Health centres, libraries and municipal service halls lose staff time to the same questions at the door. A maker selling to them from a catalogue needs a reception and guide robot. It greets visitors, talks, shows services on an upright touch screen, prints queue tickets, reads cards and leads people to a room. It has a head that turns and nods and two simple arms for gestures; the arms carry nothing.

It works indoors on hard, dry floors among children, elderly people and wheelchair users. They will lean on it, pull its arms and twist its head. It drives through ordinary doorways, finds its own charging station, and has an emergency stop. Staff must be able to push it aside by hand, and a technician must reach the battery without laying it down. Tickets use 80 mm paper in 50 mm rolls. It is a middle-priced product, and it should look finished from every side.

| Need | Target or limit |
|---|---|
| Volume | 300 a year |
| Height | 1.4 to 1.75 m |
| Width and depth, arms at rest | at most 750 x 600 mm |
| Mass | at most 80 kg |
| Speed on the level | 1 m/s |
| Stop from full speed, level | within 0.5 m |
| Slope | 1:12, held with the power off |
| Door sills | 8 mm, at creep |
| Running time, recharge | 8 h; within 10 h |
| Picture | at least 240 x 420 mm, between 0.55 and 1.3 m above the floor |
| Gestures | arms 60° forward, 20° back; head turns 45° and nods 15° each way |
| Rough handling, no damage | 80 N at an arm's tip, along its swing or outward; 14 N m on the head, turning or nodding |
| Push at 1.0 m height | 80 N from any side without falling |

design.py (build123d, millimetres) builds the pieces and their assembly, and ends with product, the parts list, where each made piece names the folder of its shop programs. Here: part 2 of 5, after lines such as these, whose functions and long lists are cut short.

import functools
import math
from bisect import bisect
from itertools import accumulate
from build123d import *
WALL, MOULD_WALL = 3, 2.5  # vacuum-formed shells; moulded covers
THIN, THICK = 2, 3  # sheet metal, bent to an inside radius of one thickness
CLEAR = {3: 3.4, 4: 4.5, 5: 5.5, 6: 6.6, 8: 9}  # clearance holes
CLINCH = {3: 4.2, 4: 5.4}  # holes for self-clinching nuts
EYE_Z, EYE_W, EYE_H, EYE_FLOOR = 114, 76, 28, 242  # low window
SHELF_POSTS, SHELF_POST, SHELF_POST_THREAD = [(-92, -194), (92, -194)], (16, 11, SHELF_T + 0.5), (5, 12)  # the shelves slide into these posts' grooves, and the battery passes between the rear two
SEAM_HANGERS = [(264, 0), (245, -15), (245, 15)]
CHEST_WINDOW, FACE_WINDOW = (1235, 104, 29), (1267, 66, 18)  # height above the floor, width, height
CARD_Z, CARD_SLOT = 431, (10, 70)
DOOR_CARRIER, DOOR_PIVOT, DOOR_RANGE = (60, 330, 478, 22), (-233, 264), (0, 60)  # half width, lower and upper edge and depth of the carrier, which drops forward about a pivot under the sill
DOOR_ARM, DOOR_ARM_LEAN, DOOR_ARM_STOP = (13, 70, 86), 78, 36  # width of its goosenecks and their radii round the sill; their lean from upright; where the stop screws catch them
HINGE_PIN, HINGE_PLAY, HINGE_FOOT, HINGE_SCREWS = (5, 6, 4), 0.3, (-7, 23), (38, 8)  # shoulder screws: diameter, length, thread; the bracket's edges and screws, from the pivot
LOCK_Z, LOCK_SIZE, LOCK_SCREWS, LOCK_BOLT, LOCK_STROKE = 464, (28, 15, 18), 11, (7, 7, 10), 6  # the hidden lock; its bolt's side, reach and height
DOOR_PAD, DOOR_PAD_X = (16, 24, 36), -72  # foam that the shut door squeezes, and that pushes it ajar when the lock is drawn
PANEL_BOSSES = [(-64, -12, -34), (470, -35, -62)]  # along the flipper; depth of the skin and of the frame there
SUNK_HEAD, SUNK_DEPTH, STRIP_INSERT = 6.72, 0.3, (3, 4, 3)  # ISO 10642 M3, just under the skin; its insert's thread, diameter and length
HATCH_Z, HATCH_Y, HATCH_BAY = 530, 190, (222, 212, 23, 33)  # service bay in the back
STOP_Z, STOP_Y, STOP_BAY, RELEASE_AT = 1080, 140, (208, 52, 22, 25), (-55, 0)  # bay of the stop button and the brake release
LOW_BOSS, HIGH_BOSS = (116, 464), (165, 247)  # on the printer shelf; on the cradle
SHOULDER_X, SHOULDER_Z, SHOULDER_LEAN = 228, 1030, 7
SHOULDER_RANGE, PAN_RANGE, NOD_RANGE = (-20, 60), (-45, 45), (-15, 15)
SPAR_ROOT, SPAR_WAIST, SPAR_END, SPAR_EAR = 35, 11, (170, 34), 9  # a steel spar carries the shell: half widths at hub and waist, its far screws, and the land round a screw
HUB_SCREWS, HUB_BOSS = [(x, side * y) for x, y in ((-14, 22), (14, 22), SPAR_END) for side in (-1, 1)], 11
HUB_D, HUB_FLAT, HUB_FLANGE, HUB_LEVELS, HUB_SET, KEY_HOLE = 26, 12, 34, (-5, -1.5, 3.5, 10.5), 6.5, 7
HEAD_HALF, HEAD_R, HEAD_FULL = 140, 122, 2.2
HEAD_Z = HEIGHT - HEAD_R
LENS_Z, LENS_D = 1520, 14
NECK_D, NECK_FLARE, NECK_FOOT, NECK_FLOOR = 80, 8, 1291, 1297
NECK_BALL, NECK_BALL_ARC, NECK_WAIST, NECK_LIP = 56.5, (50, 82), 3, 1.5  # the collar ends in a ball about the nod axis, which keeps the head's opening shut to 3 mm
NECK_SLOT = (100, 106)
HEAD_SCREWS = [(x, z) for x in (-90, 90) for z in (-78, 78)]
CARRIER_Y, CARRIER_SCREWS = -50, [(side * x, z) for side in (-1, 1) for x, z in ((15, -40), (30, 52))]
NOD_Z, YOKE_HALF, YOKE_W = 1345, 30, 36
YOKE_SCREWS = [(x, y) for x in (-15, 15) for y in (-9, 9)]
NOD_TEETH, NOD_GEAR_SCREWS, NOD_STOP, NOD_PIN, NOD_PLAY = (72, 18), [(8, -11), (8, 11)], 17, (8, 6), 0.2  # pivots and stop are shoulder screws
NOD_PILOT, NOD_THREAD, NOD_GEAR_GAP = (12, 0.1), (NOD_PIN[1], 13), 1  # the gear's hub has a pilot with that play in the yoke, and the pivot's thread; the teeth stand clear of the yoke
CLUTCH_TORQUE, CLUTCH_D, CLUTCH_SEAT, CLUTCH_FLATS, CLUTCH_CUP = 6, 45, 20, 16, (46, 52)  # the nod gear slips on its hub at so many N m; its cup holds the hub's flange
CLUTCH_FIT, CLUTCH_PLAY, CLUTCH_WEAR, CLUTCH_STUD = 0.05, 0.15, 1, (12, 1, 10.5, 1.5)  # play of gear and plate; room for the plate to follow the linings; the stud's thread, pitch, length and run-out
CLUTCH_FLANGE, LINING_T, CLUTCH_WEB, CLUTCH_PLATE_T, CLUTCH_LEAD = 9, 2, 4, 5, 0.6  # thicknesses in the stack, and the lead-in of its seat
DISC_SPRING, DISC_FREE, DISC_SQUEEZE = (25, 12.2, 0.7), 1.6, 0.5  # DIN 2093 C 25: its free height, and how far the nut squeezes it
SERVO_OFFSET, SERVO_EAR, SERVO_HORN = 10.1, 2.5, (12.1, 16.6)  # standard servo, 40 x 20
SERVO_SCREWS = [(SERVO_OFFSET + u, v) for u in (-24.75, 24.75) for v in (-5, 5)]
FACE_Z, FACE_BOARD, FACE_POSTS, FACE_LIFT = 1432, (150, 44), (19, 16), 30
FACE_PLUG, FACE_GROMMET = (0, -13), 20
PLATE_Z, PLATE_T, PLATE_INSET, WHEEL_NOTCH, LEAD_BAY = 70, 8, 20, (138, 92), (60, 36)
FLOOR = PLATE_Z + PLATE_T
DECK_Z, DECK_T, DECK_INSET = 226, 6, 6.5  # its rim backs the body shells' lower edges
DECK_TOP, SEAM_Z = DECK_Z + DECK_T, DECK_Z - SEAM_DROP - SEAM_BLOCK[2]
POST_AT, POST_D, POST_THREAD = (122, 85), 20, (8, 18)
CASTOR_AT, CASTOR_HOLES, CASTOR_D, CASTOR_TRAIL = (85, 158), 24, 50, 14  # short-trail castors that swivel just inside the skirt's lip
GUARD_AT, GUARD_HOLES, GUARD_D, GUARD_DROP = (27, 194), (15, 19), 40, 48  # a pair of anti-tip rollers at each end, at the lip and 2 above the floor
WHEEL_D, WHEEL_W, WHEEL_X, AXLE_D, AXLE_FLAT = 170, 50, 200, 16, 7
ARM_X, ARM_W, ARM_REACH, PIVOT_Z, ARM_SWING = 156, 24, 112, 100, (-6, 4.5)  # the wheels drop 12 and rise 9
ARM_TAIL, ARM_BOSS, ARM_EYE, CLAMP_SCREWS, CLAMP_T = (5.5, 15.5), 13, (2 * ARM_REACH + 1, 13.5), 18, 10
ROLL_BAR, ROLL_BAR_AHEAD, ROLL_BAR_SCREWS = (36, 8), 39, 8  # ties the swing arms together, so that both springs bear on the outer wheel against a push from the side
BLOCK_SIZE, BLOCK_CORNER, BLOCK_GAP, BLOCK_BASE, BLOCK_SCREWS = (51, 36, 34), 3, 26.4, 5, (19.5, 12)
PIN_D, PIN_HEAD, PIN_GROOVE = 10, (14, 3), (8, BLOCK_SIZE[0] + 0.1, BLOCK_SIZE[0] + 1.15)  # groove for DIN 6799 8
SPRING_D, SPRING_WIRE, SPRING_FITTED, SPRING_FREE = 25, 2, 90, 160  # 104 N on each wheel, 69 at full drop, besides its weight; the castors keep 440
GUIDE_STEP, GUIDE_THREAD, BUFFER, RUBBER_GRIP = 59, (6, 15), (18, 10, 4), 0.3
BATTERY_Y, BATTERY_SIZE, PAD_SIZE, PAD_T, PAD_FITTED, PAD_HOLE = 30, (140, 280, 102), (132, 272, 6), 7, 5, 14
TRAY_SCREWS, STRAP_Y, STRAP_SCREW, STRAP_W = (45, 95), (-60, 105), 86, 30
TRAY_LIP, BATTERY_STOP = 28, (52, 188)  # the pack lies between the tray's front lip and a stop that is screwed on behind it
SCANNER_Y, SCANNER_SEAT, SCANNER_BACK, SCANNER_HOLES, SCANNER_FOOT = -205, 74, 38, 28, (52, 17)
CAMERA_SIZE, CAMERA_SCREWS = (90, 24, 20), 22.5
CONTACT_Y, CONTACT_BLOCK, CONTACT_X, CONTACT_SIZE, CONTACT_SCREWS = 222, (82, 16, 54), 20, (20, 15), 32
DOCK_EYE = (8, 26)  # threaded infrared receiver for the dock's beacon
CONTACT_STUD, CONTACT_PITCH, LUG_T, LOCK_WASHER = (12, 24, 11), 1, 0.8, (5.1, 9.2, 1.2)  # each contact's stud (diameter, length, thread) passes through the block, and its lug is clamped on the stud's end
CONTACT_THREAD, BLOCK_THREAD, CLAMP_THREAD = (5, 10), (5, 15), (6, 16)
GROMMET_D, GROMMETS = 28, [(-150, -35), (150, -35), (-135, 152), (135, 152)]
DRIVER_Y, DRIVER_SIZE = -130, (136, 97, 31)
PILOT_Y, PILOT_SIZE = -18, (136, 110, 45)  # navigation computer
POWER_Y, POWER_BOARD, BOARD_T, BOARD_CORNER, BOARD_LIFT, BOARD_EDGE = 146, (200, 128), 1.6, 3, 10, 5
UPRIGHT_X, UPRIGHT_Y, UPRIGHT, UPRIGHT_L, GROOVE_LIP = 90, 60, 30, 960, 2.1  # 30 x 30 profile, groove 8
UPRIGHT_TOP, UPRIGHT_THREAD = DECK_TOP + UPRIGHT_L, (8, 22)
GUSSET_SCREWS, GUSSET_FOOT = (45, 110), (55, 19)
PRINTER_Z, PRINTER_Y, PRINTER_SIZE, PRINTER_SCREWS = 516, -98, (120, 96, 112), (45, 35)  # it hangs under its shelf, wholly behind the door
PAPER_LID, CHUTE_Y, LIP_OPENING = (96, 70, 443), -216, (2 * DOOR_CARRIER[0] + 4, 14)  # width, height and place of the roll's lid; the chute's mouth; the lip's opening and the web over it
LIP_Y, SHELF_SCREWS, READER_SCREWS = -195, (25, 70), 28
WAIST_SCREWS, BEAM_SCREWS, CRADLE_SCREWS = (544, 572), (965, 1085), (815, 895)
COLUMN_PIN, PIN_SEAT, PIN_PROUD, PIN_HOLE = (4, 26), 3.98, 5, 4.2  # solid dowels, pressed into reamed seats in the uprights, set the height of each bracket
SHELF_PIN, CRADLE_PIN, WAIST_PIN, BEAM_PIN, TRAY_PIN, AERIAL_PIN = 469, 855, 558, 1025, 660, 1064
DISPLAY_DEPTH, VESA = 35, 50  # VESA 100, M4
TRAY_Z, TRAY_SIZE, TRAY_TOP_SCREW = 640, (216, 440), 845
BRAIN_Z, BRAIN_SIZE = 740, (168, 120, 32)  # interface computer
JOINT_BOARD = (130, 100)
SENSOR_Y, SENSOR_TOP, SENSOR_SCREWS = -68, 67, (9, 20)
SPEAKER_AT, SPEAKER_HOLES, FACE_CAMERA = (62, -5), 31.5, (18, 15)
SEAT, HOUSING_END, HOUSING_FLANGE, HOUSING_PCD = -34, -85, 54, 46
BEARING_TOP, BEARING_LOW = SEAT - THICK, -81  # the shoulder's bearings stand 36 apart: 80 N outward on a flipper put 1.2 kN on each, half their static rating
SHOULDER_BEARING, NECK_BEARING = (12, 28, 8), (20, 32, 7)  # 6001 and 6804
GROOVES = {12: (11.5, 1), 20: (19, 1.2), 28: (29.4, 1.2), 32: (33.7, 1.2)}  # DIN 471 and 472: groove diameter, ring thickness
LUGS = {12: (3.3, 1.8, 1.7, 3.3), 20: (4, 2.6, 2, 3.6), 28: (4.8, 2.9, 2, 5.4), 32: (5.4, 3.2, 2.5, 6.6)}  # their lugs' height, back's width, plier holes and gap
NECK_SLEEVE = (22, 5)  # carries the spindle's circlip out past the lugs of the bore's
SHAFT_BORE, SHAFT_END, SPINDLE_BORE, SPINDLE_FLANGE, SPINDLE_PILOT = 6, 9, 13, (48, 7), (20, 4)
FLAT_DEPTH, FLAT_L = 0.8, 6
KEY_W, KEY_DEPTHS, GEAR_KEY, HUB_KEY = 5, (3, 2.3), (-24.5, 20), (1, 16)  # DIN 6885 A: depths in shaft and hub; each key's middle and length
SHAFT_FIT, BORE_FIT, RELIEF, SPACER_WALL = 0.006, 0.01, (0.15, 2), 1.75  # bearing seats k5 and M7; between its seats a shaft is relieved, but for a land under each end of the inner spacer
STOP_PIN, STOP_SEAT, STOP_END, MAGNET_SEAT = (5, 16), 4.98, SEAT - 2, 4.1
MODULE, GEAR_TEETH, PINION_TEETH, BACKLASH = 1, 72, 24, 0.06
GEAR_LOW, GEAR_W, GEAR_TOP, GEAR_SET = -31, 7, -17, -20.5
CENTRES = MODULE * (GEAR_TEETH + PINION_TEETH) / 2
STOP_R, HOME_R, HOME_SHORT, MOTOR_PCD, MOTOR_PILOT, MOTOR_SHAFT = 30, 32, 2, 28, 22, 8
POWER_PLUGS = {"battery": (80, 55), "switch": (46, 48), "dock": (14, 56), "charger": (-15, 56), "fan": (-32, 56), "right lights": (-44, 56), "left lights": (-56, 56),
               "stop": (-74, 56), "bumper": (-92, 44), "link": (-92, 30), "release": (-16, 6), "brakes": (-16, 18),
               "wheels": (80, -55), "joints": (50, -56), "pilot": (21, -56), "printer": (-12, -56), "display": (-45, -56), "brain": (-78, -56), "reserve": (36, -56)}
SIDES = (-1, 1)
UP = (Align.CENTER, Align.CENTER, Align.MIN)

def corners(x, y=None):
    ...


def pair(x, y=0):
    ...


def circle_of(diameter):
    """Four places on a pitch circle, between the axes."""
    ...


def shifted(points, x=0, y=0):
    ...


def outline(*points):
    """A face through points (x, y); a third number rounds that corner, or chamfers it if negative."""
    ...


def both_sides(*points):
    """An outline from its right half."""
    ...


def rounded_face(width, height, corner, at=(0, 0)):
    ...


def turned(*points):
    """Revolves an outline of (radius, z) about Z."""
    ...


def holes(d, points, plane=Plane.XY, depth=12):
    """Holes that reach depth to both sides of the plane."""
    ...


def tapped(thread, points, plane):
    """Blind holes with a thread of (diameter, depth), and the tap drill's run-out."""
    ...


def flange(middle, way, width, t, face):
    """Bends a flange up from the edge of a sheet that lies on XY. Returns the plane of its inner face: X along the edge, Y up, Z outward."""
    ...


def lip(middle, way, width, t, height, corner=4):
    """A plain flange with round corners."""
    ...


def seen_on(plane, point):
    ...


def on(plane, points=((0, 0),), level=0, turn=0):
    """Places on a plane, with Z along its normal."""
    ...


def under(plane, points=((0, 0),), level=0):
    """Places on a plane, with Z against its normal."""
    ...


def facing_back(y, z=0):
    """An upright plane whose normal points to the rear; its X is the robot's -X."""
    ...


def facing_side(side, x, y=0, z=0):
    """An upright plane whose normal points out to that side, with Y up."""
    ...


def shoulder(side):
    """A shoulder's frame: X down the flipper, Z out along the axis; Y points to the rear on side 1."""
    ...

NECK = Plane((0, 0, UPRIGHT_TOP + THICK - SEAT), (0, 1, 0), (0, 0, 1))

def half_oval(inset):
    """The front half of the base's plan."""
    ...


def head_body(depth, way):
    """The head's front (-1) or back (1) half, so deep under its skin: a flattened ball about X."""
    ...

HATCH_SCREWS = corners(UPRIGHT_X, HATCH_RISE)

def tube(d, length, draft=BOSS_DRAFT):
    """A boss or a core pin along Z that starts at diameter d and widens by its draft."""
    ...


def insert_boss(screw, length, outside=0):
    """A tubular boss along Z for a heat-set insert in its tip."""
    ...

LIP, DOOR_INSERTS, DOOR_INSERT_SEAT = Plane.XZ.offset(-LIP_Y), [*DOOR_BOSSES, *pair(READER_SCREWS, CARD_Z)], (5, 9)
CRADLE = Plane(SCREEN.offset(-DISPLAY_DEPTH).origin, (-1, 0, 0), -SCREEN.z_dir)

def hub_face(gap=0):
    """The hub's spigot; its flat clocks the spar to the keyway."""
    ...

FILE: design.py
def make_flipper_spar():
    """Furnace brazed on the hub. 80 N outward near the flipper's tip stress it to about 200 MPa, and the shell to 15."""
    (x, y), ear, heel = SPAR_END, SPAR_EAR, HUB_SCREWS[0][0] - SPAR_EAR - 3
    with BuildPart() as spar:
        with BuildSketch():
            add(both_sides((SPAR_ROOT, heel, 14), (SPAR_ROOT, 25, 40), (SPAR_WAIST, x - 3 * ear, 12), (y + ear, x - ear, 8), (y + ear, x + ear, 8)), rotation=-90)
            add(hub_face(0.05), mode=Mode.SUBTRACT)
        extrude(amount=HUB_LEVELS[2] - HUB_LEVELS[1], dir=(0, 0, 1))
        holes(CLEAR[4], HUB_SCREWS)
    return spar.part


def head_bosses(front):
    if front:
        return [*(place * insert_boss(5, 75) for place in on(Plane.XZ, HEAD_SCREWS, -2)), *(place * insert_boss(5, 70) for place in on(Plane.XZ, CARRIER_SCREWS, -CARRIER_Y))]
    return [place * tube(15, 80).cut(Solid.make_cylinder(5.6, 2)) for place in under(Plane.XZ, HEAD_SCREWS)]


def head_wells(front):
    """The lens's hole in the front half; the screw wells in the back."""
    if front:
        return [Solid.make_cylinder(LENS_D / 2, 60, Plane((0, -60, LENS_Z - HEAD_Z), z_dir=(0, -1, 0)))]
    well = tube(10, 90).fuse(Solid.make_cylinder(CLEAR[5] / 2, 4, Plane.XY.offset(-3)))
    return [place * well for place in under(Plane.XZ, HEAD_SCREWS, -2 - MOULD_WALL)]


def neck_opening():
    """The head's opening for the neck, with draft to the parting."""
    half, reach = NECK_SLOT[0] / 2, NECK_SLOT[1] / 2
    face = both_sides((half - 0.5, -reach, half - 1), (half + 0.5, 0), (half - 0.5, reach, half - 1))
    return Solid.extrude(Plane.XY.offset(-HEAD_R - 60) * face, (0, 0, 85))


def head_half(front):
    way = -1 if front else 1
    with BuildPart() as bosses:
        add(head_body(MOULD_WALL / 2, way))
        Box(2 * HEAD_HALF, 10, 2 * HEAD_R)
        add(Compound(head_bosses(front)), mode=Mode.INTERSECT)
    with BuildPart() as half:
        add(head_body(0, way))
        add(head_body(MOULD_WALL, way), mode=Mode.SUBTRACT)
        add(bosses.part)
        add([neck_opening(), *head_wells(front)], mode=Mode.SUBTRACT)
    return half.part


def make_head_front():
    return head_half(True)


def make_head_back():
    return head_half(False)


def on_ball(radius, turn):
    """A point of the collar's section, by its distance from the nod axis and its angle from straight down."""
    return radius * math.sin(math.radians(turn)), NOD_Z - NECK_FOOT - radius * math.cos(math.radians(turn))


def neck_ball(depth):
    """The collar's outline from its waist to its rim, so deep under its skin: a short cone, then the ball."""
    r, ball, (low, high) = NECK_D / 2 - depth, NECK_BALL - depth, NECK_BALL_ARC
    x, z = on_ball(ball, low)
    return [(r, z - (x - r) * math.tan(math.radians(low)), NECK_WAIST + depth), (*on_ball(ball / math.cos(math.radians(high - low) / 2), (low + high) / 2), ball), on_ball(ball, high)]


def make_neck_collar():
    r, floor, bore = NECK_D / 2, NECK_FLOOR - NECK_FOOT, SPINDLE_PILOT[0] / 2
    outer, inner = neck_ball(0), neck_ball(MOULD_WALL)
    with BuildPart() as collar:
        turned((bore, 0, -0.5), (r + NECK_FLARE, 0), (r + NECK_FLARE, NECK_LIP), (r, NECK_LIP, NECK_FLARE), *outer, (outer[-1][0], inner[-1][1]), *reversed(inner),
               (r - MOULD_WALL, floor), (bore, floor, -0.5))
        holes(CLEAR[4], YOKE_SCREWS)
    return collar.part


# ================================================================ Chassis

CASTORS, GUARDS = corners(*CASTOR_AT), corners(*GUARD_AT)
CASTOR_SCREWS = [p for at in CASTORS for p in shifted(corners(CASTOR_HOLES), *at)]
GUARD_SCREWS = [p for at in GUARDS for p in shifted(corners(*GUARD_HOLES), *at)]
PIVOT_SCREWS = [p for side in SIDES for p in shifted(corners(*BLOCK_SCREWS), side * ARM_X, -ARM_REACH)]
SKIRT_POSTS = [*SHELF_POSTS, *((-x, -y) for x, y in SHELF_POSTS)]
STRAP_SCREWS = [p for y in STRAP_Y for p in pair(STRAP_SCREW, y)]
SCANNER_SCREWS = pair(SCANNER_FOOT[0], SCANNER_Y + SCANNER_FOOT[1])
GUSSET_BOLTS = shifted(corners(UPRIGHT_X + UPRIGHT / 2 + GUSSET_FOOT[1], GUSSET_FOOT[0]), y=UPRIGHT_Y)
BATTERY_Z = FLOOR + THIN + PAD_FITTED


def ear_holes(size):
    """The screws of a boxed unit."""
    return corners(size[0] / 2 + 6, size[1] / 2 - 12)


def board_holes(size):
    """At the corners, and half way along a board of over 150."""
    x, y = size[0] / 2 - BOARD_EDGE, size[1] / 2 - BOARD_EDGE
    return corners(x, y) + [(0, -y), (0, y)] * (size[0] > 150)


def whole_oval(inset):
    add([half_oval(inset), Rot(0, 0, 180) * half_oval(inset)])


def make_chassis_plate():
    with BuildPart() as plate:
        with BuildSketch():
            whole_oval(PLATE_INSET)
            with Locations(pair(WHEEL_NOTCH[0] + 100)):
                RectangleRounded(200, 2 * WHEEL_NOTCH[1], 6, mode=Mode.SUBTRACT)
            with Locations(pair(WHEEL_NOTCH[0])):  # the wheels' leads dip in here as the arms drop
                RectangleRounded(*LEAD_BAY, 10, mode=Mode.SUBTRACT)
        extrude(amount=PLATE_T, dir=(0, 0, 1))
        holes(6, CASTOR_SCREWS)
        holes(5, [*GUARD_SCREWS, *PIVOT_SCREWS, *SCANNER_SCREWS, *shifted(corners(*TRAY_SCREWS), y=BATTERY_Y), *pair(CONTACT_SCREWS, CONTACT_Y), *STRAP_SCREWS, *pair(*BATTERY_STOP)])
        holes(CLEAR[8], corners(*POST_AT))
        holes(CLEAR[6], pair(ARM_X, ARM_REACH))
        holes(CLEAR[5], SKIRT_POSTS)
    return plate.part


def make_deck():
    with BuildPart() as deck:
        with BuildSketch():
            whole_oval(DECK_INSET)
        extrude(amount=DECK_T, dir=(0, 0, 1))
        holes(CLEAR[8], [*corners(*POST_AT), *pair(UPRIGHT_X, UPRIGHT_Y)])
        holes(6, GUSSET_BOLTS)
        holes(4, [*shifted(ear_holes(DRIVER_SIZE), y=DRIVER_Y), *shifted(ear_holes(PILOT_SIZE), y=PILOT_Y), *shifted(pair(*HINGE_SCREWS), y=DOOR_PIVOT[0])])
        holes(3, shifted(board_holes(POWER_BOARD), y=POWER_Y))
        holes(GROMMET_D, GROMMETS)
        holes(5, [(side * x, y) for side in SIDES for x, y in SEAM_HANGERS])
        holes(40, [*corners(205, 60), *pair(205)])  # air rises through these
    return deck.part


def make_post():
    length = DECK_Z - FLOOR
    with BuildPart() as post:
        turned((0, 0), (POST_D / 2, 0, -0.8), (POST_D / 2, length, -0.8), (0, length))
        for end in (Plane.XY, Plane.XY.offset(length)):
            tapped(POST_THREAD, [(0, 0)], end)
    return post.part


def make_pivot_block():
    with BuildPart() as block:
        extrude(rounded_face(*BLOCK_SIZE[:2], BLOCK_CORNER), BLOCK_SIZE[2], (0, 0, 1))
        with Locations((0, 0, BLOCK_BASE)):
            Box(BLOCK_GAP, 100, 100, align=UP, mode=Mode.SUBTRACT)
        holes(CLEAR[5], corners(*BLOCK_SCREWS), depth=50)
        holes(PIN_D, [(0, PIVOT_Z - FLOOR)], Plane.YZ, 50)
    return block.part


def make_pivot_pin():
    r, (groove, clip, past) = PIN_D / 2 - 0.01, PIN_GROOVE
    with BuildPart() as pin:
        turned((0, -PIN_HEAD[1]), (PIN_HEAD[0] / 2, -PIN_HEAD[1], -0.5), (PIN_HEAD[0] / 2, 0), (r, 0), (r, clip), (groove / 2, clip), (groove / 2, past), (r, past), (r, clip + 4, -0.8), (0, clip + 4))
    return pin.part


AXLE_DROP = WHEEL_D / 2 - PIVOT_Z  # from the pivot
ARM_PAD = AXLE_DROP - AXLE_FLAT + 0.5  # the clamp bears on the axle's flat, short of this face


def swing_arm_face():
    """The arm from the side, X rearward from the pivot; the axle lies in a slot, and the nose carries the anti-roll bar."""
    slot, nose, tail, boss = AXLE_D / 2, ROLL_BAR_AHEAD + ROLL_BAR[0] / 2, 2 * ARM_REACH + 16, ARM_BOSS
    return outline((-nose, boss, 1), (-nose, -boss, 4), (22, -boss, 40), (ARM_REACH - 30, ARM_PAD, 20), (ARM_REACH - slot, ARM_PAD, 0.8), (ARM_REACH - slot, AXLE_DROP + slot, slot),
                   (ARM_REACH + slot, AXLE_DROP + slot, slot), (ARM_REACH + slot, ARM_PAD, 0.8), (ARM_REACH + 34, ARM_PAD, 20), (tail - 40, ARM_TAIL[0], 20), (tail, ARM_TAIL[0], 3),
                   (tail, ARM_TAIL[1], 3), (tail - 48, ARM_TAIL[1], 40), (ARM_REACH + 20, boss, 40))


def make_swing_arm():
    with BuildPart() as arm:
        extrude(Pos(0, 0, -ARM_W / 2) * swing_arm_face(), ARM_W, (0, 0, 1))
        holes(PIN_D + 2, [(0, 0)], depth=ARM_W)  # flanged bushes 10 x 12
        holes(ARM_EYE[1], [(ARM_EYE[0], 0)], Plane.XZ, 2 * ARM_BOSS)
        tapped(CLAMP_THREAD, shifted(pair(ROLL_BAR_SCREWS), -ROLL_BAR_AHEAD), Plane.XZ.offset(-ARM_BOSS))
        tapped(CLAMP_THREAD, shifted(pair(CLAMP_SCREWS), ARM_REACH), Plane.XZ.offset(-ARM_PAD))
    return arm.part


def make_anti_roll_bar():
    with BuildPart() as bar:
        extrude(rounded_face(2 * ARM_X + ARM_W, ROLL_BAR[0], 4), ROLL_BAR[1], (0, 0, 1))
        holes(CLEAR[6], corners(ARM_X, ROLL_BAR_SCREWS))
    return bar.part


def make_axle_clamp():
    with BuildPart() as clamp:
        extrude(rounded_face(2 * CLAMP_SCREWS + 20, ARM_W, 4), CLAMP_T, (0, 0, 1))
        holes(CLEAR[6], pair(CLAMP_SCREWS))
    return clamp.part


SPRING_Z = PIVOT_Z + ARM_TAIL[1]


def make_spring_guide():
    seat = SPRING_Z + SPRING_FITTED - FLOOR
    with BuildPart() as guide:
        turned((0, 0), (BUFFER[1] / 2, 0, -0.5), (BUFFER[1] / 2, GUIDE_STEP), (BUFFER[0] / 2, GUIDE_STEP, -0.5), (BUFFER[0] / 2, seat), (SPRING_D / 2 + 1, seat), (SPRING_D / 2 + 1, seat + 5, -0.8), (0, seat + 5))
        tapped(GUIDE_THREAD, [(0, 0)], Plane.XY)
    return guide.part


def make_suspension_spring():
    with BuildPart() as spring:
        Cylinder(SPRING_D / 2, SPRING_FITTED, align=UP)
        Cylinder(SPRING_D / 2 - SPRING_WIRE, SPRING_FITTED, align=UP, mode=Mode.SUBTRACT)
    return spring.part


TRAY_W, TRAY_HALF = BATTERY_SIZE[0] - 4, BATTERY_SIZE[1] / 2 + 0.5 - THIN


def make_battery_tray():
    with BuildPart() as tray:
        Box(TRAY_W, 2 * TRAY_HALF, THIN, align=UP)
        lip((0, -TRAY_HALF), -90, TRAY_W, THIN, TRAY_LIP)
        holes(CLEAR[5], corners(*TRAY_SCREWS))
    return tray.part


def make_battery_stop():
    (x, y), edge = BATTERY_STOP, BATTERY_Y + TRAY_HALF + 3 * THIN
    with BuildPart() as stop:
        extrude(both_sides((TRAY_W / 2, edge - y), (TRAY_W / 2, 9, 4)), THIN, (0, 0, 1))
        lip((0, edge - y), -90, TRAY_W, THIN, TRAY_LIP)
        holes(CLEAR[5], pair(x))
    return stop.part


def make_battery_pad():
    with BuildPart() as pad:
        extrude(rounded_face(*PAD_SIZE), PAD_T, (0, 0, 1))
        holes(PAD_HOLE, corners(*TRAY_SCREWS))
    return pad.part


def make_battery_strap():
    half, top, t = BATTERY_SIZE[0] / 2 + 0.5, BATTERY_Z + BATTERY_SIZE[2] - FLOOR, THIN
    right = [(half, top, t), (half, 0, 2 * t), (STRAP_SCREW + 9, 0), (STRAP_SCREW + 9, t), (half + t, t, t), (half + t, top + t, 2 * t)]
    with BuildPart() as strap:
        extrude(Plane.XZ.offset(STRAP_W / 2) * both_sides(*right), STRAP_W, (0, 1, 0))
        holes(CLEAR[5], pair(STRAP_SCREW))
    return strap.part


SCANNER = facing_back(SCANNER_Y, FLOOR)


def make_scanner_bracket():
    foot, top, t = SCANNER_FOOT[0] + 10, SCANNER_HOLES + 8, THIN
    with BuildPart() as bracket:
        extrude(both_sides((foot, 2 * t), (foot, 42, 8), (top, SCANNER_SEAT - 16, 6), (top, SCANNER_SEAT - 2 * t)), t, (0, 0, 1))
        holes(CLEAR[3], pair(CAMERA_SCREWS, EYE_Z - FLOOR))
        holes(12, [(0, EYE_Z - FLOOR)])  # the depth camera's plug
        holes(CLEAR[5], pair(*SCANNER_FOOT), lip((0, 2 * t), -90, 2 * foot, t, SCANNER_FOOT[1] + 10), 3)
        holes(CLINCH[3], shifted(corners(SCANNER_HOLES), y=SCANNER_BACK), lip((0, SCANNER_SEAT - 2 * t), 90, 2 * top, t, SCANNER_BACK + SCANNER_HOLES + 6), 3)
    return bracket.part


def make_contact_block():
    """Lies on its back: X across the robot, Y up, Z toward the dock."""
    width, thick, height = CONTACT_BLOCK
    with BuildPart() as block:
        extrude(both_sides((width / 2, 0), (width / 2, height, 3)), thick, (0, 0, 1))
        holes(CONTACT_STUD[0] + 0.5, pair(CONTACT_X, EYE_Z - FLOOR), depth=thick)
        holes(DOCK_EYE[0], [(0, EYE_Z - FLOOR)], depth=thick)
        holes(CLEAR[5], pair(CONTACT_SCREWS, thick / 2), Plane.XZ, height)
    return block.part


def make_charge_contact():
    stud, length, _ = CONTACT_STUD
    with BuildPart() as contact:
        turned((0, -length), (stud / 2, -length, -0.8), (stud / 2, 0), (CONTACT_SIZE[0] / 2, 0, -0.4), (CONTACT_SIZE[0] / 2, CONTACT_SIZE[1], 2), (0, CONTACT_SIZE[1]))
        tapped(CONTACT_THREAD, [(0, 0)], Plane.XY.offset(-length))
    return contact.part


# ================================================================ Column

PIN_ROWS = ((Plane.YZ, (SHELF_PIN, CRADLE_PIN)), (Plane.XZ, (WAIST_PIN, BEAM_PIN, TRAY_PIN, AERIAL_PIN)))


def pin_slot(edge):
    """The flared slot by which a wing slides on to its pin, from the upper lip round to the lower: rearward and up from the pin."""
    r = PIN_HOLE / 2
    upper = [(edge, r + 2), (edge - 4, r), (-r - 1, r, r)]
    return [*upper, *((back, -up, *rest) for back, up, *rest in reversed(upper))]


def upright_section():
    """30 x 30 profile with four grooves of 8."""
    face = UPRIGHT / 2
    groove = [(face, -face + 1.5), (face, -4.1), (face - GROOVE_LIP, -4.1), (face - GROOVE_LIP, -8.25), (face - 4.9, -8.25), (face - 9, -4.1)]
    groove += [(x, -y) for x, y in reversed(groove)]
    return [p for x, y in ((1, 0), (0, 1), (-1, 0), (0, -1)) for p in ((u * x - v * y, u * y + v * x) for u, v in groove)]


def make_upright():
    with BuildPart() as upright:
        extrude(outline(*upright_section()), UPRIGHT_L, (0, 0, 1))
        holes(6.8, [(0, 0)], depth=UPRIGHT_L)
        for plane, heights in PIN_ROWS:
            holes(PIN_SEAT, [(0, z - DECK_TOP) for z in heights], plane, UPRIGHT)
        for end in (0, UPRIGHT_L):
            tapped(UPRIGHT_THREAD, [(0, 0)], Plane.XY.offset(end))
    return upright.part


def gusset_plane(side):
    return facing_side(side, UPRIGHT_X + UPRIGHT / 2, UPRIGHT_Y, DECK_TOP)


def make_gusset():
    (x, reach), t = GUSSET_FOOT, THICK
    with BuildPart() as gusset:
        extrude(both_sides((x - 15, 18, 4), (x - 15, 2 * t), (x + 15, 2 * t), (x + 15, 24, 8), (UPRIGHT / 2, GUSSET_SCREWS[1] + 15, 8)), t, (0, 0, 1))
        holes(CLEAR[5], [(0, y) for y in GUSSET_SCREWS])
        for side in SIDES:
            holes(CLEAR[6], [(0, reach)], lip((side * x, 2 * t), -90, 30, t, reach + 11), 4)
    return gusset.part


SHELF = Plane((0, 0, PRINTER_Z), (-1, 0, 0), (0, 0, -1))
WING_X = UPRIGHT_X + UPRIGHT / 2 - THIN  # where a wing that lies on an upright is bent from its sheet

LOCK, LOCK_HOLES = Plane((LIP_OPENING[0] / 2, LIP_Y + THIN, LOCK_Z), (1, 0, 0), (0, 1, 0)), [(LOCK_SIZE[0] / 2, side * LOCK_SCREWS) for side in SIDES]  # behind the lip, at its opening's edge
DOOR_PAD_SEAT = Plane((DOOR_PAD_X, LIP_Y, LOCK_Z), (1, 0, 0), (0, -1, 0))


def make_printer_shelf():
    """Lies on its top: the wings and the front lip hang down."""
    t, front, back, wing = THIN, LIP_Y + 2 * THIN, UPRIGHT_Y - UPRIGHT / 2 - 3, -110
    middle, half, boss = (wing + back) / 2, (back - wing) / 2, PRINTER_Z - LOW_BOSS[1]
    with BuildPart() as shelf:
        extrude(both_sides((85, front), (85, wing, 5), (WING_X, wing), (WING_X, back)), t, (0, 0, 1))
        holes(CLEAR[4], shifted(corners(*PRINTER_SCREWS), y=PRINTER_Y))
        for side in SIDES:
            slot = [(UPRIGHT_Y - middle + u, PRINTER_Z - SHELF_PIN - v, *rest) for u, v, *rest in pin_slot(UPRIGHT / 2)]
            shape = [(-half, 2 * t), (half, 2 * t), (half, 10, 2), (half + 33, 10, 4), *slot, (half + 33, SHELF_SCREWS[1] + 14, 6), (half, SHELF_SCREWS[1] + 14, 20), (-half, 20, 6)]
            plane = flange((side * WING_X, middle), 90 - side * 90, 2 * half, t, outline(*((side * u, *rest) for u, *rest in shape)))
            holes(CLEAR[5], [(side * (UPRIGHT_Y - middle), z) for z in SHELF_SCREWS], plane, 3)
        ear, leg = LOW_BOSS[0] + 12, PRINTER_Z - LOCK_Z + LOCK_SCREWS + 9
        plane = flange((0, front), -90, 170, t, both_sides((85, 2 * t), (85, 14, 6), (ear, boss - 12, 8), (ear, leg, 8),
                                                           (LIP_OPENING[0] / 2, leg, 6), (LIP_OPENING[0] / 2, LIP_OPENING[1], 4)))
        holes(CLEAR[4], pair(LOW_BOSS[0], boss), plane, 3)
        holes(3, [seen_on(plane, SHELF.to_local_coords(LOCK.from_local_coords(at))) for at in LOCK_HOLES], plane, 3)
    return shelf.part


def on_door_arm(along, across, swing=0):
    """A point of a gooseneck's straight arm, rearward and up from the door's pivot."""
    return tuple(Vector(along, across).rotate(Axis.Z, 90 - DOOR_ARM_LEAN + swing))[:2]


HINGE_PINS, HINGE_HALF = [(0, 0), on_door_arm(DOOR_ARM_STOP, (DOOR_ARM[0] + HINGE_PIN[0]) / 2, DOOR_RANGE[1])], DOOR_CARRIER[0] - THIN - HINGE_PLAY


def make_door_carrier():
    """A channel behind the door: Y up from the pivot, Z rearward. Its flanges run on as goosenecks, and the lock's bolt enters one of them."""
    (half, low, high, depth), (width, inner, outer), (bolt, _, level), t = DOOR_CARRIER, DOOR_ARM, LOCK_BOLT, THIN
    web, ear, (low, high, lock, card) = LIP_Y - DOOR_PIVOT[0], width / 2, (z - DOOR_PIVOT[1] for z in (low, high, LOCK_Z, CARD_Z))
    shape = [(web + 2 * t, high), (web + 2 * t, low), (web + 10, low, 3), (*on_door_arm(inner, ear), 4), (*on_door_arm(-ear, ear), 6), (*on_door_arm(-ear, -ear), 6),
             (*on_door_arm(outer, -ear), 10), (web + depth, low + 40, 40), (web + depth, high, 3)]
    with BuildPart() as carrier:
        extrude(both_sides((half - 2 * t, low), (half - 2 * t, high)), t, (0, 0, 1))
        extrude(rounded_face(CARD_SLOT[0] + 2, CARD_SLOT[1] + 2, 4, (0, card)), t, (0, 0, 1), mode=Mode.SUBTRACT)
        holes(CLEAR[4], shifted(DOOR_INSERTS, y=-DOOR_PIVOT[1]))
        for side in (1, -1):
            cheek = flange((side * (half - 2 * t), (low + high) / 2), 90 - side * 90, high - low, t, outline(*((side * (up - (low + high) / 2), back - web, *rest) for back, up, *rest in shape)))
            holes(HINGE_PIN[0] + 0.1, [(-side * (low + high) / 2, -web)], cheek, 3)
        extrude(cheek * rounded_face(bolt + 3, bolt + 1, 0.5, ((low + high) / 2 - lock, t + level - 0.2)), t, cheek.z_dir, mode=Mode.SUBTRACT)
    return carrier.part


def make_hinge_bracket():
    """Stands on the deck, under the door's pivot."""
    (front, back), rise, t = HINGE_FOOT, DOOR_PIVOT[1] - DECK_TOP, THICK
    middle, (y, z) = (front + back) / 2, HINGE_PINS[1]
    shape = [(front, 2 * t), (back, 2 * t), (back, rise - 12, 10), (y + 6, rise + z + 7, 5), (y - 6, rise + z + 7, 5), (front, rise, 10)]
    with BuildPart() as bracket:
        extrude(both_sides((HINGE_HALF - 2 * t, front), (HINGE_HALF - 2 * t, back)), t, (0, 0, 1))
        holes(CLEAR[4], pair(*HINGE_SCREWS))
        for side in SIDES:
            cheek = flange((side * (HINGE_HALF - 2 * t), middle), 90 - side * 90, back - front, t, outline(*((side * (u - middle), *rest) for u, *rest in shape)))
            holes(HINGE_PIN[2], [(side * (u - middle), rise + v) for u, v in HINGE_PINS], cheek, 4)
    return bracket.part


def beam_plane(z):
    """On the uprights' front faces."""
    return Plane((0, UPRIGHT_Y - UPRIGHT / 2, z), (1, 0, 0), (0, -1, 0))


def cross_beam(z, span, seat, reach):
    """A web across the uprights, whose ends are bent forward to lie square to the shoulder axes; span runs along the flipper. Returns the ends' frames."""
    web, t = beam_plane(z), THICK
    edge = lambda side, x: seen_on(web, shoulder(side).from_local_coords((x, 0, seat - 2 * t)))
    low, high = edge(1, span[1]), edge(1, span[0])
    extrude(both_sides(low, high), t, (0, 0, 1))
    for side in SIDES:
        lip(edge(side, sum(span) / 2), 90 - side * (90 - SHOULDER_LEAN), span[1] - span[0], t, web.origin.Y + reach, 10)
    return {side: Plane(web.location.inverse() * shoulder(side).offset(seat).location) for side in SIDES}


def home_spot(side, swing):
    """The home sensor sees its magnet in the last degrees of the travel, so that homing always runs the same way."""
    turn = math.radians(side * (90 - swing[0] - HOME_SHORT))
    return HOME_R * math.cos(turn), HOME_R * math.sin(turn)


def joint_seat(plane, bearing, side, swing):
    """Cuts a geared joint's holes in its plate; the stop pin's slot and the home switch lie across the line of centres."""
    holes(bearing[1] + 4.2, [(0, 0)], plane, 4)
    holes(CLEAR[4], circle_of(HOUSING_PCD), plane, 4)
    holes(MOTOR_PILOT + 0.5, [(CENTRES, 0)], plane, 4)  # the motor shifts to set the backlash
    holes(CLEAR[3], shifted(circle_of(MOTOR_PCD), CENTRES), plane, 4)
    holes(5, [home_spot(side, swing)], plane, 4)
    with BuildSketch() as slot:
        SlotArc(Edge.make_circle(STOP_R, Plane.XY, *sorted(-side * (90 + a + math.copysign(1.5, a)) for a in swing)), STOP_PIN[0] + 0.8)
    extrude(plane * slot.face(), 4, both=True, mode=Mode.SUBTRACT)


def make_waist_beam():
    (x, _, seat), z = PANEL_BOSSES[1], sum(WAIST_SCREWS) / 2
    with BuildPart() as beam:
        for end in cross_beam(z, (x - 28, x + 24), seat, 14).values():
            holes(CLINCH[4], [(x, 0)], end, 4)
        holes(CLEAR[5], corners(UPRIGHT_X, WAIST_SCREWS[1] - z))
        holes(PIN_HOLE, pair(UPRIGHT_X, WAIST_PIN - z))
    return beam.part


def make_shoulder_beam():
    z = sum(BEAM_SCREWS) / 2
    with BuildPart() as beam:
        for side, end in cross_beam(z, (-78, 78), SEAT, 42).items():
            joint_seat(end, SHOULDER_BEARING, side, SHOULDER_RANGE)
            holes(CLINCH[4], [(PANEL_BOSSES[0][0], 0)], end, 4)
        holes(CLEAR[5], corners(UPRIGHT_X, BEAM_SCREWS[1] - z))
        holes(PIN_HOLE, pair(UPRIGHT_X, BEAM_PIN - z))
        extrude(rounded_face(132, 108, 16), THICK, (0, 0, 1), mode=Mode.SUBTRACT)  # the harness passes here
    return beam.part


def make_display_cradle():
    (x, y), t, low, high = HIGH_BOSS, THIN, -105, 25
    with BuildPart() as cradle:
        extrude(both_sides((WING_X, low), (WING_X, high), (88, high, 5), (100, 160, 30), (x + 10, y - 12, 8), (x + 10, y + 10, 8), (x - 15, y + 10, 10), (55, 185, 30)), t, (0, 0, 1))
        holes(CLEAR[4], [*corners(VESA), *pair(x, y)])
        holes(70, [(0, 0), (0, 120)])
        half = (high - low) / 2
        for side in SIDES:
            wing = Plane((side * (WING_X + t), low + half, 0), (0, side, 0), (side, 0, 0))
            spot = lambda back, z: seen_on(wing, CRADLE.to_local_coords(Vector(0, UPRIGHT_Y + back, z)))
            slot = [(*spot(u, CRADLE_PIN + v), *rest) for u, v, *rest in pin_slot(13)]
            shape = outline((-side * half, 2 * t), (side * half, 2 * t), (*spot(13, CRADLE_SCREWS[1] + 14), 8), *slot, (*spot(13, CRADLE_SCREWS[0] - 14), 8))
            holes(CLEAR[5], [spot(0, z) for z in CRADLE_SCREWS], flange((side * WING_X, low + half), 90 - side * 90, 2 * half, t, shape), 3)
    return cradle.part


BACK = UPRIGHT_Y + UPRIGHT / 2  # the uprights' rear faces


def make_board_tray():
    with BuildPart() as tray:
        extrude(rounded_face(*TRAY_SIZE, 8), THIN, (0, 0, 1))
        holes(CLEAR[5], [*shifted(HATCH_SCREWS, y=HATCH_Z - TRAY_Z), *pair(UPRIGHT_X, TRAY_TOP_SCREW - TRAY_Z)])
        holes(CLINCH[3], shifted(board_holes(JOINT_BOARD), y=HATCH_Z - TRAY_Z))
        holes(PIN_HOLE, pair(UPRIGHT_X, TRAY_PIN - TRAY_Z))
        holes(CLEAR[5], shifted(ear_holes(BRAIN_SIZE), y=BRAIN_Z - TRAY_Z))
    return tray.part


def make_aerial_bar():
    with BuildPart() as bar:
        extrude(rounded_face(TRAY_SIZE[0], 46, 6), THIN, (0, 0, 1))
        holes(CLEAR[5], pair(UPRIGHT_X))
        holes(PIN_HOLE, pair(UPRIGHT_X, AERIAL_PIN - STOP_Z))
    return bar.part


def make_neck_plate():
    t, tongue = THICK, SENSOR_Y + THIN + 2 * THICK
    with BuildPart() as plate:
        extrude(both_sides((18, tongue), (18, -44, 8), (42, -18, 12), (UPRIGHT_X + UPRIGHT / 2, UPRIGHT_Y - UPRIGHT / 2, 10), (UPRIGHT_X + UPRIGHT / 2, BACK, 6)), t, (0, 0, 1))
        holes(CLEAR[8], pair(UPRIGHT_X, UPRIGHT_Y))
        joint_seat(Plane((0, 0, t), NECK.x_dir, NECK.z_dir), NECK_BEARING, 1, PAN_RANGE)
        holes(CLINCH[4], pair(*SENSOR_SCREWS), lip((0, tongue), -90, 36, t, SENSOR_SCREWS[1] + 8), 4)
    return plate.part


SENSORS = facing_back(SENSOR_Y, UPRIGHT_TOP)
SPEAKER_SCREWS = [p for side in SIDES for p in shifted(corners(SPEAKER_HOLES), side * SPEAKER_AT[0], SPEAKER_AT[1])]


def make_sensor_plate():
    t, half, low = THIN, SPEAKER_AT[0] + 41, SPEAKER_AT[1] - 41
    with BuildPart() as plate:
        extrude(both_sides((half, low, 8), (half, 36, 10), (48, 44, 6), (30, 56, 4), (30, SENSOR_TOP - 2 * t)), t, (0, 0, 1))
        holes(68, pair(*SPEAKER_AT))
        holes(CLINCH[3], SPEAKER_SCREWS)
        holes(CLEAR[4], pair(*SENSOR_SCREWS))
        holes(CLEAR[3], pair(CAMERA_SCREWS, CHEST_WINDOW[0] - UPRIGHT_TOP))
        holes(12, [(0, CHEST_WINDOW[0] - UPRIGHT_TOP)])  # the depth camera's plug
        holes(CLEAR[3], pair(*FACE_CAMERA), lip((0, SENSOR_TOP - 2 * t), 90, 60, t, FACE_CAMERA[1] + 9), 3)
    return plate.part


# ================================================================ Geared joints

def housing(bearing):
    """Two bearings lie between a lip and a circlip; the spigot centres it in its plate."""
    r, (groove, ring) = bearing[1] / 2, GROOVES[bearing[1]]
    top, slot, seat = SEAT - 0.5, BEARING_LOW - ring - 0.1, r - BORE_FIT / 2
    with BuildPart() as part:
        turned((r - 1.5, top, -0.3), (r + 2, top, -0.5), (r + 2, BEARING_TOP), (HOUSING_FLANGE / 2, BEARING_TOP, -0.4), (HOUSING_FLANGE / 2, BEARING_TOP - 8, -0.4),
               (r + 3.5, BEARING_TOP - 8), (r + 3.5, HOUSING_END, -0.5), (seat, HOUSING_END, -0.6), (seat, slot), (groove / 2, slot), (groove / 2, BEARING_LOW), (seat, BEARING_LOW),
               (seat, BEARING_TOP), (r - 1.5, BEARING_TOP))
        holes(4, circle_of(HOUSING_PCD), Plane.XY.offset(BEARING_TOP))
    return part.part


def make_shoulder_housing():
    return housing(SHOULDER_BEARING)


def make_neck_housing():
    return housing(NECK_BEARING)


def spacer(bearing):
    r, length = bearing[1] / 2 - 0.1, BEARING_TOP - BEARING_LOW - 2 * bearing[2]
    with BuildPart() as ring:
        turned((r - 1.7, 0), (r, 0, -0.3), (r, length, -0.3), (r - 1.7, length))
    return ring.part


def make_shoulder_spacer():
    return spacer(SHOULDER_BEARING)


def make_neck_spacer():
    return spacer(NECK_BEARING)


def shaft_sleeve(bearing, outside, length):
    bore = bearing[0] + 0.05
    with BuildPart() as ring:
        turned((bore / 2, 0), (outside / 2, 0, -0.1), (outside / 2, length, -0.1), (bore / 2, length))
    return ring.part


def inner_spacer(bearing):
    """Faced to the length of its outer spacer, so that no pressing force crosses the balls and the pair keeps its own clearance."""
    return shaft_sleeve(bearing, bearing[0] + 2 * SPACER_WALL, BEARING_TOP - BEARING_LOW - 2 * bearing[2])


def make_shoulder_inner_spacer():
    return inner_spacer(SHOULDER_BEARING)


def make_neck_inner_spacer():
    return inner_spacer(NECK_BEARING)


def make_neck_sleeve():
    return shaft_sleeve(NECK_BEARING, *NECK_SLEEVE)


def relief_levels(bearing):
    return BEARING_LOW + bearing[2] + RELIEF[1], BEARING_TOP - bearing[2] - RELIEF[1]


def journal(bearing, bore, sleeve=0):
    """A hollow shaft's outline from its bore round the circlip's groove and the two bearing seats, up to the gear's seat."""
    r, (groove, ring), (start, stop) = (bearing[0] + SHAFT_FIT) / 2, GROOVES[bearing[0]], relief_levels(bearing)
    high, low, end = BEARING_LOW - sleeve - 0.05, BEARING_LOW - sleeve - ring - 0.15, HOUSING_END - sleeve
    return [(bore / 2, end, -0.5), (r, end, -0.6), (r, low), (groove / 2, low), (groove / 2, high), (r, high), (r, start), (r - RELIEF[0], start), (r - RELIEF[0], stop), (r, stop),
            (r, BEARING_TOP), (bearing[0] / 2 + 1.99, BEARING_TOP, -0.4)]


def flats(radius, levels):
    with Locations([(0, radius - FLAT_DEPTH, z) for z in levels]):
        Box(20, 5, FLAT_L, align=(Align.CENTER, Align.MIN, Align.CENTER), mode=Mode.SUBTRACT)


def key_place(radius, key):
    """The floor of a shaft's keyway, opposite the flats: X along the shaft, Z outward."""
    return Plane((0, KEY_DEPTHS[0] - radius, key[0]), (0, 0, 1), (0, -1, 0))


def keyways(radius, keys):
    for key in keys:
        with BuildSketch(key_place(radius, key)) as slot:
            SlotOverall(key[1], KEY_W)
        extrude(slot.sketch, KEY_W, mode=Mode.SUBTRACT)


def hub_keyway(radius):
    Box(KEY_W, radius + KEY_DEPTHS[1], 200, align=(Align.CENTER, Align.MAX, Align.CENTER), mode=Mode.SUBTRACT)


def make_shoulder_shaft():
    seat = SHOULDER_BEARING[0] / 2 + 2
    with BuildPart() as shaft:
        turned(*journal(SHOULDER_BEARING, SHAFT_BORE), (seat - 0.01, SHAFT_END + 1, -0.5), (SHAFT_BORE / 2, SHAFT_END + 1, -0.5))
        flats(seat, (GEAR_SET, HUB_SET))
        keyways(seat, (GEAR_KEY, HUB_KEY))
    return shaft.part


def make_neck_spindle():
    seat, top = NECK_BEARING[0] / 2 + 2, NECK_FOOT - NECK.origin.Z
    (d, thick), (pilot, high) = SPINDLE_FLANGE, SPINDLE_PILOT
    with BuildPart() as spindle:
        turned(*journal(NECK_BEARING, SPINDLE_BORE, NECK_SLEEVE[1]), (seat - 0.01, top - thick, 2), (d / 2, top - thick, -0.4), (d / 2, top, -0.4), (pilot / 2 - 0.05, top),
               (pilot / 2 - 0.05, top + high, -0.5), (SPINDLE_BORE / 2, top + high, -0.5))
        flats(seat, (GEAR_SET,))
        keyways(seat, (GEAR_KEY,))  # the shoulders' key: a larger one would cut too near the bore
        holes(4, [(y, x) for x, y in YOKE_SCREWS], Plane.XY.offset(top), thick)
    return spindle.part


def tooth_face(teeth):
    """An involute spur wheel, with a tooth on X."""
    pitch, involute = MODULE * teeth / 2, lambda a: math.tan(a) - a
    base, root, tip = pitch * math.cos(math.radians(20)), pitch - 1.25 * MODULE, pitch + MODULE
    half = lambda r: (math.pi * MODULE / 2 - BACKLASH) / (2 * pitch) + involute(math.radians(20)) - involute(math.acos(min(base / r, 1)))
    at = lambda r, k, flank: Vector(r * math.cos(a := 2 * math.pi * k / teeth + flank * half(r)), r * math.sin(a))
    edges = []
    for k in range(teeth):
        edges += [Edge.make_three_point_arc(*(at(r, k, -1) for r in (root, pitch, tip))), Edge.make_line(at(tip, k, -1), at(tip, k, 1)),
                  Edge.make_three_point_arc(*(at(r, k, 1) for r in (tip, pitch, root))), Edge.make_line(at(root, k, 1), at(root, k + 1, -1))]
    return Face(Wire(edges))


def gear_blank(teeth, bore, hub):
    """The outline of a wheel before it is hobbed."""
    tip = MODULE * (teeth / 2 + 1)
    return [(bore / 2, GEAR_LOW, -0.4), (tip, GEAR_LOW), (tip, GEAR_LOW + GEAR_W), (hub / 2, GEAR_LOW + GEAR_W), (hub / 2, GEAR_TOP, -0.4), (bore / 2, GEAR_TOP, -0.4)]


def gear(teeth, bore, hub):
    with BuildPart() as wheel:
        turned(*gear_blank(teeth, bore, hub))
        extrude(Pos(0, 0, GEAR_LOW - 1) * tooth_face(teeth), GEAR_TOP - GEAR_LOW + 2, (0, 0, 1), mode=Mode.INTERSECT)
        holes(4, [(0, GEAR_SET)], Plane.XZ.offset(-hub / 2), hub / 2)  # set screw
        if teeth == GEAR_TEETH:
            holes(STOP_SEAT, [(0, -STOP_R)], Plane.XY.offset(GEAR_LOW))
            holes(MAGNET_SEAT, [(0, STOP_R)], Plane.XY.offset(GEAR_LOW))
            hub_keyway(bore / 2)
    return wheel.part


SHOULDER_GEAR = (GEAR_TEETH, SHOULDER_BEARING[0] + 4, 28)
NECK_GEAR = (GEAR_TEETH, NECK_BEARING[0] + 4, 36)
PINION = (PINION_TEETH, MOTOR_SHAFT, 20)


def make_shoulder_gear():
    return gear(*SHOULDER_GEAR)


def make_neck_gear():
    return gear(*NECK_GEAR)


def make_pinion():
    return gear(*PINION)


# ================================================================ Nod joint

NOD = Plane((YOKE_HALF - THICK, 0, NOD_Z), (0, 0, 1), (-1, 0, 0))  # the seat of the gear's hub in the yoke: X up, Z inward
NOD_PINS, NOD_CENTRES = [(0, 0), (NOD_STOP, 0)], MODULE * sum(NOD_TEETH) / 2
INNER_LINING, WEB_LEVEL, OUTER_LINING, PLATE_LEVEL, DISC_LEVEL, NUT_LEVEL = accumulate((CLUTCH_FLANGE, LINING_T, CLUTCH_WEB, LINING_T, CLUTCH_PLATE_T, DISC_FREE - DISC_SQUEEZE))
FLATS_LEVEL, STUD_LEVEL = PLATE_LEVEL - CLUTCH_WEAR, DISC_LEVEL - CLUTCH_STUD[3]
CARRIER = facing_back(CARRIER_Y, HEAD_Z)
CARRIER_HALF = YOKE_HALF + NOD_PLAY + 1  # over the bush's flange
NOD_SERVO = Plane((CARRIER_HALF + THICK + SERVO_EAR, 0, NOD_Z + NOD_CENTRES), (0, 1, 0), (-1, 0, 0))  # it rides in the head, and its pinion walks round the gear


def make_yoke():
    t, axis = THICK, NOD_Z - NECK_FLOOR
    with BuildPart() as yoke:
        Box(2 * (YOKE_HALF - 2 * t), YOKE_W, t, align=UP)
        holes(CLEAR[4], YOKE_SCREWS)
        holes(18, [(0, 0)])
        for side, pins in zip(SIDES, (NOD_PINS[:1], NOD_PINS)):
            cheek = lip((side * (YOKE_HALF - 2 * t), 0), 90 - side * 90, YOKE_W, t, axis + pins[-1][0] + 8, 16)
            holes(NOD_PIN[1] + 0.1, [(v, axis + u) for u, v in pins], cheek, 4)
        holes(NOD_PILOT[0], [(0, axis)], cheek, 4)
        with Locations(on(cheek, [(v, axis + u) for u, v in NOD_GEAR_SCREWS], t)):  # sunk under the carrier's leg, and above the collar's rim for the driver
            CounterSinkHole(CLEAR[3] / 2, SUNK_HEAD / 2, t, 90)
    return yoke.part


def nod_hub_blank():
    pilot, seat, stud, end = (NOD_PILOT[0] - NOD_PILOT[1]) / 2, (CLUTCH_SEAT - CLUTCH_FIT) / 2, CLUTCH_STUD[0] / 2, STUD_LEVEL + CLUTCH_STUD[2]
    return [(0, -THICK), (pilot, -THICK, -0.5), (pilot, 0), (CLUTCH_D / 2, 0, -0.5), (CLUTCH_D / 2, CLUTCH_FLANGE, -0.3), (seat, CLUTCH_FLANGE), (seat, STUD_LEVEL, -CLUTCH_LEAD),
            (stud, STUD_LEVEL), (stud, end, -0.8), (0, end)]


def make_nod_gear_hub():
    """Fast on the yoke: it carries the slip clutch, one pivot and the stop."""
    half = CLUTCH_FLATS / 2
    flat = outline((half, FLATS_LEVEL), (CLUTCH_SEAT, FLATS_LEVEL), (CLUTCH_SEAT, STUD_LEVEL), (half - CLUTCH_LEAD, STUD_LEVEL), (half, STUD_LEVEL - CLUTCH_LEAD))
    with BuildPart() as hub:
        turned(*nod_hub_blank())
        for side in SIDES:
            extrude(facing_side(side, 0) * flat, CLUTCH_SEAT, both=True, mode=Mode.SUBTRACT)
        tapped(NOD_THREAD, NOD_PINS[:1], Plane.XY.offset(-THICK))
        holes(NOD_PIN[1], NOD_PINS[1:])
        holes(3, NOD_GEAR_SCREWS)
    return hub.part


def nod_gear_blank():
    tip, bore, (inside, outside) = MODULE * (NOD_TEETH[0] / 2 + 1), CLUTCH_SEAT / 2, (d / 2 for d in CLUTCH_CUP)
    return [(inside, NOD_GEAR_GAP, -0.5), (tip, NOD_GEAR_GAP), (tip, GEAR_W), (outside, GEAR_W), (outside, OUTER_LINING, -0.5), (bore, OUTER_LINING, -0.4), (bore, WEB_LEVEL, -0.4), (inside, WEB_LEVEL)]


def make_nod_gear():
    """Its bore is round: only the two linings on its web keep it from turning."""
    with BuildPart() as wheel:
        turned(*nod_gear_blank())
        extrude(tooth_face(NOD_TEETH[0]), OUTER_LINING + 1, (0, 0, 1), mode=Mode.INTERSECT)
    return wheel.part


def make_nod_clutch_plate():
    """It slides on the hub's flats, so that a slip turns neither spring nor nut."""
    with BuildPart() as plate:
        with BuildSketch() as opening:
            Circle((CLUTCH_SEAT + CLUTCH_PLAY) / 2)
            Rectangle(CLUTCH_D, CLUTCH_FLATS + CLUTCH_PLAY, mode=Mode.INTERSECT)
        Cylinder(CLUTCH_D / 2, CLUTCH_PLATE_T, align=UP)
        extrude(opening.sketch, CLUTCH_PLATE_T, (0, 0, 1), mode=Mode.SUBTRACT)
    return plate.part


def make_head_carrier():
    """Its legs run on up the web as ribs, to the upper screws."""
    t, edge, low, high, lens = THICK, CARRIER_HALF - THICK, -64, 38, LENS_Z - HEAD_Z
    half, middle = (high - low) / 2, (high + low) / 2
    u, v, swing = NOD_Z - HEAD_Z - middle, -CARRIER_Y, NOD_RANGE[1] - 0.5
    over_servo = u + NOD_CENTRES + 21
    root = [(half, 2 * t), (-half, 2 * t), (-half, 14, 6), (u - 11, v - 6, 10)]
    tips = [(u - 11, v + 11, 10), (u + 16, v + 11, 10)], [(u - 11, v + 6, 10), (-half, v + 44, 8), (over_servo, v + 44, 8)]
    rib = [(over_servo, 24, 8), (half, 17, 4)]
    with BuildPart() as carrier:
        extrude(both_sides((edge, low), (edge, high), (edge - 3, high, 1.5), (edge - 3, high + 4, 1.5), (40, high + 4, 3), (40, 62, 8), (15, 78, 8), (15, lens + 7, 4)), t, (0, 0, 1))
        holes(CLEAR[5], CARRIER_SCREWS)
        holes(CLINCH[3], shifted(corners(*FACE_POSTS), y=FACE_Z - HEAD_Z))
        holes(CLEAR[3], pair(9, lens))
        holes(8, [(0, lens)])
        holes(FACE_GROMMET, shifted([FACE_PLUG], y=FACE_Z - HEAD_Z))
        for side, tip in zip((1, -1), tips):
            leg = flange((side * edge, middle), 90 - side * 90, 2 * half, t, outline(*((side * x, *rest) for x, *rest in root + tip + rib)))
            holes(NOD_PIN[0] + 2, [(side * u, v)], leg, 4)  # flanged bush 8 x 10
        with BuildSketch() as stop:
            SlotArc(Edge.make_circle(NOD_STOP, Plane((-u, v), (-1, 0, 0), (0, 0, 1)), -swing, swing), NOD_PIN[0] + 0.4)
        extrude(leg * stop.face(), 4, both=True, mode=Mode.SUBTRACT)
        holes(CLEAR[3], [(y - u - NOD_CENTRES, v + x) for x, y in SERVO_SCREWS], leg, 4)
        extrude(leg * rounded_face(20.6, 41, 0.5, (-u - NOD_CENTRES, v + SERVO_OFFSET)), t, leg.z_dir, mode=Mode.SUBTRACT)  # standard servo's case
    return carrier.part


# ================================================================ Circuit boards

def bare_board(size, fixings):
    with BuildPart() as board:
        extrude(rounded_face(*size, BOARD_CORNER), BOARD_T, (0, 0, 1))
        holes(3.2, fixings)
    return board.part


def make_power_board():
    with BuildPart() as board:
        add(bare_board(POWER_BOARD, board_holes(POWER_BOARD)))
        holes(3, shifted(pair(8, -2.1), *POWER_PLUGS["switch"]))  # that socket's pegs
    return board.part


def make_joint_board():
    return bare_board(JOINT_BOARD, board_holes(JOINT_BOARD))


def make_face_board():
    return bare_board(FACE_BOARD, corners(*FACE_POSTS))


# ================================================================ Standard parts

HEADS = {"ISO4762": {3: (5.5, 3, 2.5), 4: (7, 4, 3), 5: (8.5, 5, 4), 6: (10, 6, 5), 8: (13, 8, 6)},  # diameter, height, key
         "ISO7380": {3: (5.7, 1.65, 2), 4: (7.6, 2.2, 2.5), 5: (9.5, 2.75, 3)}}
PITCHES = {3: 0.5, 4: 0.7, 5: 0.8, 6: 1}
RINGS = {SHOULDER_BEARING: 17.1, NECK_BEARING: 23.8}  # over the inner ring
CUT = Mode.SUBTRACT


def rod(d, low, high, points=((0, 0),), mode=Mode.ADD):
    with Locations([(x, y, low) for x, y in points]):
        Cylinder(d / 2, high - low, align=UP, mode=mode)


def slab(width, height, low, high, at=(0, 0), corner=1, mode=Mode.ADD):
    extrude(Pos(0, 0, low) * rounded_face(width, height, corner, at), high - low, (0, 0, 1), mode=mode)


def hexagon(across, low, high, mode=Mode.ADD):
    r = across / math.sqrt(3)
    extrude(Pos(0, 0, low) * both_sides((r / 2, -across / 2), (r, 0), (r / 2, across / 2)), high - low, (0, 0, 1), mode=mode)


def make_screw(size):
    standard, (d, length) = size.split()[0], map(int, size.split()[1][1:].split("x"))
    with BuildPart() as screw:
        if standard == "ISO4026":
            turned((0, -length), (d / 2, -length, -0.45), (d / 2, 0), (0, 0))
            hexagon(d / 2, -2, 0, CUT)
        elif standard == "ISO10642":
            turned((0, -length), (d / 2, -length, -d / 10), (d / 2, (d - SUNK_HEAD) / 2), (SUNK_HEAD / 2, 0), (0, 0))
            hexagon(2, -1.2, 0, CUT)
        else:
            head, high, key = HEADS[standard][d]
            crown = [(head / 2, high, -d / 12)] if standard == "ISO4762" else [(head / 2, high / 6), (head / 2.4, high * 0.7, high), (head / 3.2, high)]
            turned((0, -length), (d / 2, -length, -d / 10), (d / 2, 0), (head / 2, 0), *crown, (0, high))
            hexagon(key, 0.45 * high, high, CUT)
    return screw.part


def make_nut(d, across, high):
    with BuildPart() as nut:
        hexagon(across, 0, high)
        rod(d, 0, high, mode=CUT)
    return nut.part


def make_ring(bore, outside, low, high, edge=0):
    with BuildPart() as ring:
        turned((bore / 2, low, -edge), (outside / 2, low, -edge), (outside / 2, high, -edge), (bore / 2, high, -edge))
    return ring.part


def make_rod(d, length, edge=0):
    edge = edge or d / 16
    with BuildPart() as pin:
        turned((0, 0), (d / 2, 0, -edge), (d / 2, length, -edge), (0, length))
    return pin.part


def make_clip(bore, outside, thick, gap):
    with BuildPart() as clip:
        add(make_ring(bore, outside, 0, thick))
        Box(gap, outside, 3 * thick, align=(Align.CENTER, Align.MAX, Align.CENTER), mode=CUT)
    return clip.part


def make_circlip(d, outward):
    """DIN 471 on a shaft (1), or DIN 472 in a bore (-1)."""
    (groove, thick), (lug, back, eye, gap) = GROOVES[d], LUGS[d]
    seat, tip, across = groove / 2, groove / 2 + outward * lug, gap / 2 + eye
    lugs = Plane.XY.offset(-1) * both_sides((across + eye, -d), (across + eye, 0))
    with BuildPart() as clip:
        add(make_ring(*sorted((groove, 2 * tip)), 0, thick))
        extrude(lugs, thick + 2, (0, 0, 1), mode=Mode.INTERSECT)
        with BuildSketch():
            for (radius, y), mode in zip(sorted([(seat, 0), (seat + outward * 0.8 * back, outward * 0.2 * back)], reverse=True), (Mode.ADD, CUT)):
                with Locations((0, y)):
                    Circle(radius, mode=mode)
        extrude(amount=thick)
        Box(gap, d, 3 * thick, align=(Align.CENTER, Align.MAX, Align.CENTER), mode=CUT)
        holes(eye, pair(across, -math.sqrt((tip - outward * eye) ** 2 - across ** 2)))
    return clip.part


def make_clinch_nut(d):
    body, high = {3: (6.3, 1.5), 4: (7.9, 2)}[d]
    with BuildPart() as nut:
        turned((d / 2, -0.9), (CLINCH[d] / 2, -0.9), (CLINCH[d] / 2, 0), (body / 2, 0), (body / 2, high), (d / 2, high))
    return nut.part


def make_key(length):
    with BuildPart() as key:
        with BuildSketch():
            SlotOverall(length, KEY_W)
        extrude(amount=KEY_W)
        chamfer([e for face in key.faces().filter_by(Plane.XY) for e in face.edges()], 0.3)
    return key.part
